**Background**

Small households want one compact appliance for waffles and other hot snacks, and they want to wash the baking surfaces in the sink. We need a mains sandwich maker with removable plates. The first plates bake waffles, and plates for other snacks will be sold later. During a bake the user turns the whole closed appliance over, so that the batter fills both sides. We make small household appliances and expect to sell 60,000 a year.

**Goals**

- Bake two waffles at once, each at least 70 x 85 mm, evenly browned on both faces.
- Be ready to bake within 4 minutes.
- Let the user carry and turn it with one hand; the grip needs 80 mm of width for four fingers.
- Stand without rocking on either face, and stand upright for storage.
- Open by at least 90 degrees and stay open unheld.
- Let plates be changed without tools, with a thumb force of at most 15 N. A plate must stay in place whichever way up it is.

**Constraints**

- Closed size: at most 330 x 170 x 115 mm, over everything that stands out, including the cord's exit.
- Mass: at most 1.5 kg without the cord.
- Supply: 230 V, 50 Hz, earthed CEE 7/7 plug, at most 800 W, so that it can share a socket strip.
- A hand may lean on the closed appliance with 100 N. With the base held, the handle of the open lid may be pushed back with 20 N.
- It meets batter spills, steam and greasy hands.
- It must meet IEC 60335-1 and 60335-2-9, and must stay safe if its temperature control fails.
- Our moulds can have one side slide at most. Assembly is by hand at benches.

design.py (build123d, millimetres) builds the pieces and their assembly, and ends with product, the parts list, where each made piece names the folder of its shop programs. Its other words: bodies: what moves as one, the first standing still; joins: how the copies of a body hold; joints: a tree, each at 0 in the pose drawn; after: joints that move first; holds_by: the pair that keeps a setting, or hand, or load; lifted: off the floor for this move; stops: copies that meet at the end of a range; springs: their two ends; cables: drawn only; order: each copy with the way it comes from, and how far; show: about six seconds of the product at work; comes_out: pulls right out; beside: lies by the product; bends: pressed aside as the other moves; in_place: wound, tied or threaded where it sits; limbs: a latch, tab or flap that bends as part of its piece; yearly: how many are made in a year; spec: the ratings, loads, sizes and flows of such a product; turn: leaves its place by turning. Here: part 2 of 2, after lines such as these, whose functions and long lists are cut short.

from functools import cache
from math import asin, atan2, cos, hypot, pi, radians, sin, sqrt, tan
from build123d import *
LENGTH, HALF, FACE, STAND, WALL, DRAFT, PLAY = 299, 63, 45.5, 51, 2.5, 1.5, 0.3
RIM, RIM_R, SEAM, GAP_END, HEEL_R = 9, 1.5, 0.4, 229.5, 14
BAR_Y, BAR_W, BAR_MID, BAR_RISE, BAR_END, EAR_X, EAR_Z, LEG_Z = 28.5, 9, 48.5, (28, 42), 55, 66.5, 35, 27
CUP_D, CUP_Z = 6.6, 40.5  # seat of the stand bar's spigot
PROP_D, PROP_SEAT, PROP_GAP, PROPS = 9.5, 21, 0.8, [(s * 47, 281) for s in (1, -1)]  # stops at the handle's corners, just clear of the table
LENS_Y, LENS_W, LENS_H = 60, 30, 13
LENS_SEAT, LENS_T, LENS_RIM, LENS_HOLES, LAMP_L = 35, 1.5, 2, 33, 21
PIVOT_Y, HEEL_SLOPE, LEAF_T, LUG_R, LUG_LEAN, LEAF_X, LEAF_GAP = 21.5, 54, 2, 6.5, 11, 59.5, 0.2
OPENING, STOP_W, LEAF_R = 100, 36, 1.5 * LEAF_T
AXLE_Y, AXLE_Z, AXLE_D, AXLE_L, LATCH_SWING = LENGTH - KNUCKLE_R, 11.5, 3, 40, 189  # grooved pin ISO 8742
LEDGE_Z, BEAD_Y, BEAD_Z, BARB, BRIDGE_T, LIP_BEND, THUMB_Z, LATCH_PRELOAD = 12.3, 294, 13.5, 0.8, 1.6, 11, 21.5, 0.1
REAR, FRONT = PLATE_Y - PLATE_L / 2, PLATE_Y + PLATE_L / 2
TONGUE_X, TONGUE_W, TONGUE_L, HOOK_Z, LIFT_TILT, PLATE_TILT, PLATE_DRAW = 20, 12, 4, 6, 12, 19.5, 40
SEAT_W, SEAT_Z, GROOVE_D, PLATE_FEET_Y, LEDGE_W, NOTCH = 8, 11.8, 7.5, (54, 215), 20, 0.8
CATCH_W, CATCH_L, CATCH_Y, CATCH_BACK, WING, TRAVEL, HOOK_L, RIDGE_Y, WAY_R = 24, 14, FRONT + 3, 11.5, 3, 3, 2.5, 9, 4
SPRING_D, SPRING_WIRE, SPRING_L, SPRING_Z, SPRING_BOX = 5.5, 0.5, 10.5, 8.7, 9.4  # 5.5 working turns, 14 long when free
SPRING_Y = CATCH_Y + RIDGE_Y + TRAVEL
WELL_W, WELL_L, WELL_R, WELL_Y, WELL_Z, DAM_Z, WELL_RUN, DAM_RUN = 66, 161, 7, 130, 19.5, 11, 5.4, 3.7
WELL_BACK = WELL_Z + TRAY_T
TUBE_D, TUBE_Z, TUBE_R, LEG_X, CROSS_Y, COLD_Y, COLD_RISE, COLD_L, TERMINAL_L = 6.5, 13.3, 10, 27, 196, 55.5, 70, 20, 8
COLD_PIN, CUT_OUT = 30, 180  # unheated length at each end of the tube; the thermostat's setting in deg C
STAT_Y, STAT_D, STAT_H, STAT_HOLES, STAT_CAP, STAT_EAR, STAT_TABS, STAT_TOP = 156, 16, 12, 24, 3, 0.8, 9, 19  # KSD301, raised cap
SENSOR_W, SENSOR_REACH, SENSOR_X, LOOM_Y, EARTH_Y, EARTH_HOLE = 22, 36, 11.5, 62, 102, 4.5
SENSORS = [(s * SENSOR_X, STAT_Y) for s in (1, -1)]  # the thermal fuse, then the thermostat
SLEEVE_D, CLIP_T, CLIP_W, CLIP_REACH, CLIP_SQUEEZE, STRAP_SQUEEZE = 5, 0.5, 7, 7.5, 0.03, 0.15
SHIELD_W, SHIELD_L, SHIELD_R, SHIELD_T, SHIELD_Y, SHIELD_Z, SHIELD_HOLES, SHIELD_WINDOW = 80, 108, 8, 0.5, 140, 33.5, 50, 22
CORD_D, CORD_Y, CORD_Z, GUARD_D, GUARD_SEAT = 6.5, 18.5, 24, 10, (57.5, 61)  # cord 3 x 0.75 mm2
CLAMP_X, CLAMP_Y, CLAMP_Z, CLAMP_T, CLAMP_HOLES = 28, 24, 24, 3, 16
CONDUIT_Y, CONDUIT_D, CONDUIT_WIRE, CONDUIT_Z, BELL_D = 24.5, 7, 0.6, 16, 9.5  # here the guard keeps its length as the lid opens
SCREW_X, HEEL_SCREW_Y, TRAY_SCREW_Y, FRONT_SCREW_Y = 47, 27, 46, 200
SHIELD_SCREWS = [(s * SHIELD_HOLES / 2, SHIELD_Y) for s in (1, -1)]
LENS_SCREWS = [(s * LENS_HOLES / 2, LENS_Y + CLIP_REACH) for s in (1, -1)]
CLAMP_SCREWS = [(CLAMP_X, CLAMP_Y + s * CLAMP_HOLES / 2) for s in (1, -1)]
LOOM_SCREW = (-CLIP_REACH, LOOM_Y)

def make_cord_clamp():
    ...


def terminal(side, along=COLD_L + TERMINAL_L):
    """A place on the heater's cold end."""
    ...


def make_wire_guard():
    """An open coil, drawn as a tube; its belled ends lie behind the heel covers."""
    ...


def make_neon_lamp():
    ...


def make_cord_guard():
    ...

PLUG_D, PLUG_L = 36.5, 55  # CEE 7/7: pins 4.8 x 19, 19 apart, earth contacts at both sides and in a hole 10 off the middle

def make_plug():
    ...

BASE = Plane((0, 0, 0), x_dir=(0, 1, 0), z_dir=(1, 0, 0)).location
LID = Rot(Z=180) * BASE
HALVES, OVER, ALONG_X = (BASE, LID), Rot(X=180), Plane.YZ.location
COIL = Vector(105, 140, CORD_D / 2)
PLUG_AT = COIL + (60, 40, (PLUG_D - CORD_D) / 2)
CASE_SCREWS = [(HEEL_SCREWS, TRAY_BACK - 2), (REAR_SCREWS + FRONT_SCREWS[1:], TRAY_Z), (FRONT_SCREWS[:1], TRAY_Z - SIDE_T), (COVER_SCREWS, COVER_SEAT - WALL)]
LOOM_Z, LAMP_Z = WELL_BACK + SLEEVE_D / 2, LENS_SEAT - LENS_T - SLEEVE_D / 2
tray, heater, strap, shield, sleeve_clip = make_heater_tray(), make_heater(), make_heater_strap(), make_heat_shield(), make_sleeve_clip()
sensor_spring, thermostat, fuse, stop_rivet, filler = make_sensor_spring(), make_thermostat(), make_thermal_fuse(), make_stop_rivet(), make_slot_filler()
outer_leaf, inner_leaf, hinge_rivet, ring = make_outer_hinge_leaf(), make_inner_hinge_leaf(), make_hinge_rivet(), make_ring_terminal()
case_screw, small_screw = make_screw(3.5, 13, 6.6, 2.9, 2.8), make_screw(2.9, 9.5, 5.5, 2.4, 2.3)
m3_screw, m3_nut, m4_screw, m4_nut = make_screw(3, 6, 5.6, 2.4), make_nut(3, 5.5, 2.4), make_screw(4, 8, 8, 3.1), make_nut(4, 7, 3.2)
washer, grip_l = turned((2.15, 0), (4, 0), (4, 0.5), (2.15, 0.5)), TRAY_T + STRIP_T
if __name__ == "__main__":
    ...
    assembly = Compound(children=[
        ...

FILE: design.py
        *[h * Pos(0, SHIELD_Y, SHIELD_Z - SHIELD_T) * shield for h in HALVES],  # Heat shield
        *[h * Pos(*SENSORS[1], SEAT_Z) * thermostat for h in HALVES],  # Thermostat
        *[h * Pos(*SENSORS[0], SEAT_Z) * fuse for h in HALVES],  # Thermal fuse
        LID * Pos(0, LENS_Y, LAMP_Z) * ALONG_X * make_neon_lamp(),  # Neon lamp-1
        *[h * Pos(*LOOM_SCREW, WELL_BACK) * sleeve_clip for h in HALVES],  # Sleeve clip

        LID * Pos(*LENS_SCREWS[0], LENS_SEAT - LENS_T) * Rot(X=180, Z=90) * sleeve_clip,  # Sleeve clip-3
        BASE * Pos(0, CONDUIT_Y) * make_wire_guard(),  # Wire guard-1
        BASE * Pos(GUARD_SEAT[1], CORD_Y, CORD_Z) * ALONG_X * make_cord_guard(),  # Cord guard-1
        BASE * Pos(CLAMP_X, CLAMP_Y, CLAMP_Z - CLAMP_T) * make_cord_clamp(),  # Cord clamp-1
        Pos(PLUG_AT + (0, PLUG_L, 0)) * Rot(X=90) * make_plug(),  # Plug-1
        *[h * Pos(x, y, z) * OVER * case_screw for h in HALVES for places, z in CASE_SCREWS for x, y in places],  # Case screw
        *[BASE * Pos(x, y, CLAMP_Z - CLAMP_T) * OVER * case_screw for x, y in CLAMP_SCREWS],  # Case screw
        *[h * Pos(0, BAR_Y, CUP_Z - WALL) * OVER * small_screw for h in HALVES],  # Small screw
        *[h * Pos(x, y, SHIELD_Z - SHIELD_T) * OVER * small_screw for h in HALVES for x, y in SHIELD_SCREWS],  # Small screw
        *[LID * Pos(x, y, LENS_SEAT - LENS_T - CLIP_T * (x > 0)) * OVER * small_screw for x, y in LENS_SCREWS],  # Small screw
        *[h * Pos(x, y, PROP_SEAT - WALL) * OVER * small_screw for h in HALVES for x, y in PROPS],  # Small screw
        *[h * Pos(*LOOM_SCREW, WELL_Z) * OVER * m3_screw for h in HALVES],  # Tray screw
        *[h * Pos(*LOOM_SCREW, WELL_BACK + CLIP_T) * m3_nut for h in HALVES],  # Tray nut
        *[h * Pos(0, EARTH_Y, WELL_Z) * OVER * m4_screw for h in HALVES],  # Earth screw
        *[h * Pos(0, EARTH_Y, WELL_BACK) * washer for h in HALVES],  # Toothed washer
        *[h * Pos(0, EARTH_Y, WELL_BACK + 0.5) * ring for h in HALVES],  # Earth ring terminal
        *[h * Pos(0, EARTH_Y, WELL_BACK + 1.3) * m4_nut for h in HALVES],  # Earth nut
    ])


def at(half, *place):
    return list(((LID if half == "lid" else BASE) * Pos(*place)).position)


def lead(colour, *points, d=1.8):
    """A cable through (half, x, y, z) places."""
    return {"d": d, "finish": colour, "through": [[p[0], at(*p)] for p in points]}


def over_hinge(x):
    """The way from the base's clip through the wire guard to the lid's clip."""
    way = [(LOOM_Y + 5, LOOM_Z), (LOOM_Y - 5, LOOM_Z), (REAR - 5, LOOM_Z + 2), (CONDUIT_Y + 3, LOOM_Z), (CONDUIT_Y, CONDUIT_Z), (CONDUIT_Y, RIM)]
    return [("base", x, *p) for p in way] + [("lid", -x, *p) for p in way[::-1]]


def on(half, *places):
    return [(half, *place) for place in places]


def copies(name, half, each=1, first=0):
    return [f"{name}-{first + half * each + k + 1}" for k in range(each)]


def put(names, *way, travel=60):
    return {"put": names, "from": way, "travel": travel}


def half_steps(n):
    """Building the base (0) or the lid (1), from its open side."""
    up, name = (2 * n - 1, 0, 0), ("base", "lid")[n]
    back, screws, rivets = (-up[0], 0, 0), copies("Case screw", n, 8), copies("Strap rivet", n, 10)
    heater = [{"put": copies("Heater", n)}, put(copies("Heater strap", n, 2), 0, 0, 1, travel=150)]
    sensors = [{"group": f"{name} {part.lower()}", "steps": [{"put": [leaf]}, put(copies(part, n), *up), put([rivet], *up)]}
               for part, leaf, rivet in zip(("Thermal fuse", "Thermostat"), copies("Sensor spring", n, 2), rivets[8:])]
    tray = [{"put": copies("Heater tray", n)}, {"group": f"{name} heater", "steps": heater}, put([f"@{name} heater"], up[0] * tan(radians(COLD_RISE)), 0, 1),
            *sensors, *(put(["@" + sensor["group"]], *up) for sensor in sensors), put(rivets[:8], *up), put(copies("Stop rivet", n, 2), *back),
            put(copies("Earth screw", n) + copies("Tray screw", n), *up),
            *(put(copies(part, n), *back) for part in ("Toothed washer", "Earth ring terminal", "Earth nut", "Sleeve clip", "Tray nut"))]
    cover = [{"put": copies("Handle cover", n)}, put(copies("Plate catch", n), *back), put(copies("Catch spring", n), *back)]
    if n:
        own = [put(part, *up) for part in (["Lens-1"], ["Neon lamp-1"], ["Sleeve clip-3"], copies("Small screw", 0, 2, 6))]
    else:
        own = [put(["Cord guard-1"], 0, 1, 0), put(["Cord clamp-1"], *up), put(copies("Case screw", 0, 2, 16), *up)]
    return [{"put": [f"{name.title()} shell-1"]}, put(copies("Foot", n) + copies("Stand bar", n) + copies("Handle stop", n, 2), *back),
            put(copies("Heat shield", n), *up), put(copies("Small screw", n) + copies("Small screw", n, 2, 2) + copies("Small screw", n, 2, 8), *up), *own,
            put(copies("Outer hinge leaf", n) + copies("Inner hinge leaf", n), *up),
            {"group": f"{name} tray", "steps": tray}, put([f"@{name} tray"], *up), put(copies("Side clip", n), *up),
            put(copies("Slot filler", n), *up), put(copies("Heel cover", n), *up), put(screws[:6], *up),
            {"put": copies("Baking plate", n), "turn": {"at": at(name, 0, REAR - 0.5, HOOK_Z), "axis": [0, up[0], 0], "angle": LIFT_TILT},
             "path": [[up[0], 0, TONGUE_L + 1], [60 * up[0], 0, 0]]},
            {"group": f"{name} cover", "steps": cover}, put([f"@{name} cover"], *up), put(screws[6:], *up)]


def made(material, finish, **more):
    return {"material": material, "finish": finish, **more}


def bought(name, finish, material, grams, **more):
    return {"bought": name, "finish": finish, "material": material, "grams": grams, **more}


RED = "#b80820"
PIECES = {
    "Base shell": made("bakelite", RED + " paint"),
    "Lid shell": made("bakelite", RED + " paint"),
    "Handle cover": made("bakelite", "black plastic"),
    "Heel cover": made("PPS-GF40", "black plastic"),  # its hoods hold the hot plate's tongues
    "Slot filler": made("silicone", "black rubber"),
    "Stand bar": made("PA6-GF30", RED + " plastic"),
    "Handle stop": made("PA6-GF30", RED + " plastic"),
    "Foot": made("silicone", "black rubber"),
    "Lens": made("PC", "#ff4a00 translucent plastic"),
    "Latch": made("PA6", RED + " plastic"),
    "Outer hinge leaf": made("structural steel S355", "zinc steel"),
    "Inner hinge leaf": made("structural steel S355", "zinc steel"),
    "Hinge rivet": made("cold-heading steel C10C", "nickel", set=True),
    "Baking plate": made("aluminium A380", "#2b2b2d paint"),
    "Plate catch": made("PPS-GF40", "black plastic"),
    "Catch spring": made("stainless steel 304", "stainless steel"),
    "Side clip": made("stainless spring steel 301", "stainless steel", flexible=True),
    "Heater tray": made("aluminium 3003-H14", "aluminium"),
    "Heater strap": made("stainless spring steel 301", "stainless steel", flexible=True),
    "Sensor spring": made("stainless spring steel 301", "stainless steel", flexible=True),
    "Stop rivet": made("cold-heading steel C10C", "nickel", set=True),
    "Heat shield": made("aluminium 1050-H14", "aluminium"),
    "Sleeve clip": made("stainless steel 304", "stainless steel", flexible=True),
    "Cord clamp": made("PPS-GF40", "black plastic"),
    "Heater": bought(f"tubular heater 230 V 350 W, 6.5 hairpin, cold ends of {COLD_PIN} mm", "dark grey steel", "stainless steel 304", 45),
    "Thermostat": bought(f"bimetal disc thermostat KSD301 with raised cap and steel bracket, opens at {CUT_OUT} C, 250 V 10 A", "white ceramic", "ceramic", 5),
    "Thermal fuse": bought("thermal fuse 240 C 250 V 10 A, one-shot disc in a KSD301 housing with raised cap and steel bracket", "white ceramic", "ceramic", 5),
    "Neon lamp": bought("neon lamp 230 V 0.3 W with 180k resistor, sleeved", "#ffa030 clear", "glass", 1),
    "Cord guard": bought("cord guard grommet, 6.5 cord, 10 hole", "black rubber", "rubber EPDM", 2),
    "Plug": bought("moulded earthed plug CEE 7/7 250 V 16 A", "black plastic", "PVC", 45),
    "Toothed washer": bought("toothed lock washer DIN 6798 A 4.3", "zinc steel", "spring steel", 0.2),
    "Earth ring terminal": bought("crimp ring terminal M4", "nickel", "brass C260", 0.8),

    "Wire guard": bought("coiled wire guard 7 x 32, wire 0.6, belled ends", "stainless steel", "stainless steel 304", 1.7, flexible=True),
    "Latch pin": bought("grooved pin ISO 8742 3 x 40, knurled by three centre grooves", "stainless steel", "stainless steel 303", 2.2),
    "Strap rivet": {"bought": "RIVET 3x1.2"},
    # The tapping screws are of the thread-cutting kind; their flutes are left out
    "Case screw": {"bought": "TAPPING 3.5x13", "finish": "blackened steel"},
    "Small screw": {"bought": "TAPPING 2.9x9.5"},
    "Tray screw": {"bought": "ISO7045 M3x6"},
    "Tray nut": {"bought": "ISO4032 M3"},
    "Earth screw": {"bought": "ISO7045 M4x8"},
    "Earth nut": {"bought": "ISO4032 M4"},
}

LID_COPIES = ["Lid shell-1", "Lens-1", "Neon lamp-1", "Sleeve clip-3", *copies("Strap rivet", 1, 10), *copies("Case screw", 1, 8),
              "Small screw-2", *copies("Small screw", 0, 4, 4), *copies("Small screw", 1, 2, 8),
              *(copy for name in ("Heater strap", "Sensor spring", "Stop rivet", "Handle stop") for copy in copies(name, 1, 2)),
              *(f"{name}-2" for name in ("Handle cover", "Heel cover", "Stand bar", "Foot", "Outer hinge leaf", "Inner hinge leaf", "Hinge rivet",
                                         "Catch spring", "Heater tray", "Heater", "Heat shield", "Earth screw", "Toothed washer", "Earth nut",
                                         "Earth ring terminal", "Side clip", "Thermostat", "Thermal fuse", "Sleeve clip", "Tray screw",
                                         "Tray nut", "Slot filler"))]
CORD_END, WIRE_Z = ("base", CLAMP_X - 7, CLAMP_Y + 1, CLAMP_Z + 3), 29
EARTH = (0, EARTH_Y - 14, WELL_BACK + 2)
EARTH_LOOP = [(x, y, WIRE_Z + 2) for x, y in ((12, 19), (0, 17), (-10, 24), (-6, 38), (6, 50))]
FUSE_IN, FUSE_OUT, STAT_IN, STAT_OUT = ((x + s * STAT_TABS / 2, y, SEAT_Z + STAT_TOP) for x, y in SENSORS for s in (1, -1))
TO_FUSE = [(14, 84, WIRE_Z - 3), (16, 135, WIRE_Z), FUSE_IN]
CORD = [at(*CORD_END), at("base", CLAMP_X, CLAMP_Y, CLAMP_Z + 3), *(at("base", x, CORD_Y, CORD_Z) for x in (SCREW_X - 2, GUARD_SEAT[1], GUARD_SEAT[1] + 16, GUARD_SEAT[1] + 24)),
        [38, 110, 15], [62, 135, 13], *(list(COIL + ((30 + k) * cos(pi * k / 4), (30 + k) * sin(pi * k / 4), 9 * (k == -3))) for k in range(-3, 24)),
        list(PLUG_AT + (0, -25, -3)), list(PLUG_AT)]

product = {
    "name": "Flip-over snack maker",
    "yearly": 60000,
    "pieces": {name: p if "bought" in p else {"folder": name.lower().replace(" ", "_"), **p} for name, p in PIECES.items()},
    "bodies": {"base": ["Base shell-1"], "lid": LID_COPIES, "latch": ["Latch-1", "Latch pin-1"],
               "base catch": ["Plate catch-1"], "lid catch": ["Plate catch-2"], "base plate": ["Baking plate-1"], "lid plate": ["Baking plate-2"]},
    "joins": [["Foot-1", "Base shell-1", "snap"], ["Foot-2", "Lid shell-1", "snap"], ["Cord guard-1", "Base shell-1", "snap"],
              ["Latch pin-1", "Latch-1", "press"], ["Neon lamp-1", "Sleeve clip-3", "clamp"],
              *([f"Hinge rivet-{n}", f"Inner hinge leaf-{n}", "stake"] for n in (1, 2)),
              *([rivet, f"{part}-{n + 1}", "stake"] for n in (0, 1) for rivet, part in zip(copies("Stop rivet", n, 2), ("Thermal fuse", "Thermostat")))],
    "limbs": [{"name": "lip", "of": "Latch-1", "box": [[-6, -35, -16], [6, -AXLE_Z, 16]],
               "at": [0, 0, LENGTH - BRIDGE_T / 2], "axis": [0, -1, 0], "range": [0, LIP_BEND]}],
    "joints": [
        {"name": "latch", "type": "hinge", "on": "lid", "moves": "latch", "at": [-AXLE_Z, 0, AXLE_Y], "axis": [0, -1, 0],
         "range": [0, LATCH_SWING], "after": {"lip": LIP_BEND}, "holds_by": ["Latch-1", "Base shell-1"]},
        # It is laid on its base to be opened, and the lid's weight then keeps it on its stop
        {"name": "lid", "type": "hinge", "on": "base", "moves": "lid", "at": [0, 0, PIVOT_Y], "axis": [0, -1, 0],
         "range": [0, OPENING], "after": {"latch": LATCH_SWING}, "holds_by": "hand", "lifted": True},
        *({"name": f"{half} catch", "type": "slide", "on": half, "moves": f"{half} catch", "at": at(half, 0, CATCH_Y, HOOK_Z),
           "axis": [0, 0, 1], "range": [0, TRAVEL]} for half in ("base", "lid")),
        # A freed plate is tipped up about its tongues and drawn out
        *({"name": f"{half} plate", "type": "turn-slide", "on": half, "moves": f"{half} plate", "at": at(half, 0, REAR - 0.5, HOOK_Z),
           "axis": [(2 * n - 3) * tan(radians(LIFT_TILT)), 0, 1], "about": [0, 2 * n - 3, 0],
           "range": {"turn": [0, PLATE_TILT], "slide": [0, PLATE_DRAW]}, "comes_out": True,
           "after": {"latch": LATCH_SWING, "lid": OPENING, f"{half} catch": TRAVEL, f"{half} plate.turn": LIFT_TILT},
           "holds_by": [f"Plate catch-{n}", f"Baking plate-{n}"]} for n, half in ((1, "base"), (2, "lid")))],
    "bends": [[f"Side clip-{n}", f"Baking plate-{n}"] for n in (1, 2)],
    "stops": [{"joint": "lid", "at": 0, "between": ["Baking plate-2", "Baking plate-1"]},
              {"joint": "lid", "at": OPENING, "between": ["Lid shell-1", "Base shell-1"]},
              {"joint": "latch", "at": LATCH_SWING, "between": ["Latch-1", "Lid shell-1"]},
              *({"joint": f"{half} catch", "at": end, "between": [f"Plate catch-{n}", f"Handle cover-{n}"]}
                for n, half in ((1, "base"), (2, "lid")) for end in (0, TRAVEL)),
              *({"joint": f"{half} plate.turn", "at": end, "between": [f"Baking plate-{n}", f"{seat}-{n}"]}
                for n, half in ((1, "base"), (2, "lid")) for end, seat in ((0, "Heater"), (PLATE_TILT, "Heel cover")))],
    "springs": [*({"copy": f"Catch spring-{n}", "from": [half, at(half, 0, SPRING_Y, SPRING_Z)],
                   "to": [f"{half} catch", at(half, 0, SPRING_Y - SPRING_L, SPRING_Z)]} for n, half in ((1, "base"), (2, "lid"))),
                {"copy": "Wire guard-1", "from": ["base", at("base", 0, CONDUIT_Y, CONDUIT_Z)], "to": ["lid", at("lid", 0, CONDUIT_Y, CONDUIT_Z)]}],
    "cables": [
        {"d": CORD_D, "finish": "black rubber", "through": [["base", p] for p in CORD]},  # 1 m
        # The cord's own cores, in silicone sleeves, are drawn as leads; the crimps and push-on ends are left out
        # Live: each half has its own fuse, thermostat and heater; the lid is fed through the base's fuse
        lead("brown silicone", CORD_END, *on("base", (14, 36, WIRE_Z), *TO_FUSE)),
        lead("red silicone", *on("base", STAT_IN, (-8, 135, WIRE_Z), (-8, 84, WIRE_Z - 3)), *over_hinge(-1.5), *on("lid", *TO_FUSE)),
        *(lead("red silicone", *on(half, *way)) for half in ("base", "lid") for way in (
            (FUSE_OUT, (0, STAT_Y, WIRE_Z + 7), STAT_IN),
            (STAT_OUT, (-16, 135, WIRE_Z), (-30, 90, WIRE_Z - 1), (-35, 54, WIRE_Z + 2), terminal(-1)))),
        # Neutral: cord, base heater, lid heater; the lamp lies across the lid heater
        lead("blue silicone", CORD_END, *on("base", (18, 34, WIRE_Z + 4), (20, 40, WIRE_Z + 7), terminal(1))),
        lead("blue silicone", *on("base", terminal(1), (35, 54, WIRE_Z + 2), (20, 76, WIRE_Z - 2)), *over_hinge(1.5),
             *on("lid", (0, 74, LOOM_Z + 2), (20, 76, WIRE_Z - 2), (35, 54, WIRE_Z + 2), terminal(1))),
        lead("blue silicone", *on("lid", terminal(1), (31, 49, 37), (29, 57, 35), (LAMP_L, LENS_Y - 1, LAMP_Z)), d=1.2),
        lead("white silicone", *on("lid", terminal(-1), (0, 39, 35), (34, 38, 36), (34, 60, 35), (LAMP_L, LENS_Y + 1, LAMP_Z)), d=1.2),
        # Earth: cord, base tray, lid tray; the cord's core lies in a loop, so that it is the last to come taut if the cord slips
        lead("green-yellow silicone", CORD_END, *on("base", *EARTH_LOOP, (9, 72, WIRE_Z - 2), EARTH)),
        lead("green-yellow silicone", ("base", *EARTH), *over_hinge(0), ("lid", *EARTH)),
        lead("white fabric", *over_hinge(0), d=SLEEVE_D)],  # glass-fibre sleeve, a second insulation inside the guard
    "order": [*half_steps(0), {"group": "lid", "steps": half_steps(1)}, put(["@lid"], -1, 0, 0), {"put": ["Wire guard-1"], "in_place": "threaded"},
              put(["Hinge rivet-1"], 0, 1, 0), put(["Hinge rivet-2"], 0, -1, 0),
              {"put": ["Latch-1"], "turn": {"at": [-AXLE_Z, 0, AXLE_Y], "axis": [0, -1, 0], "angle": 60}, "path": [[-30, 0, 0]]},
              put(["Latch pin-1"], 0, 1, 0), put(["Plug-1"], 0, 0, 1)],
    "show": [{"light": True, "seconds": 0.8}, *({"move": move, "seconds": seconds} for move, seconds in (
        ({"lip": LIP_BEND}, 0.2), ({"latch": LATCH_SWING}, 0.4), ({"lid": 70, "lip": 0}, 1.1), ({"base catch": TRAVEL}, 0.2),
        ({"base plate.turn": LIFT_TILT}, 0.4), ({"base plate.slide": PLATE_DRAW}, 0.5), ({"base plate.slide": 0}, 0.5),
        ({"base plate.turn": 0}, 0.4), ({"base catch": 0}, 0.2), ({"lid": 0, "lip": LIP_BEND}, 1.1), ({"latch": 0}, 0.3), ({"lip": 0}, 0.2)))],
    "beside": ["Plug-1"],
    "spec": {"size": [None, None, LENGTH], "grams": 1360, "volts": 230, "watts": 700, "hot": {"Heater-1": 480, "Heater-2": 480}},
}
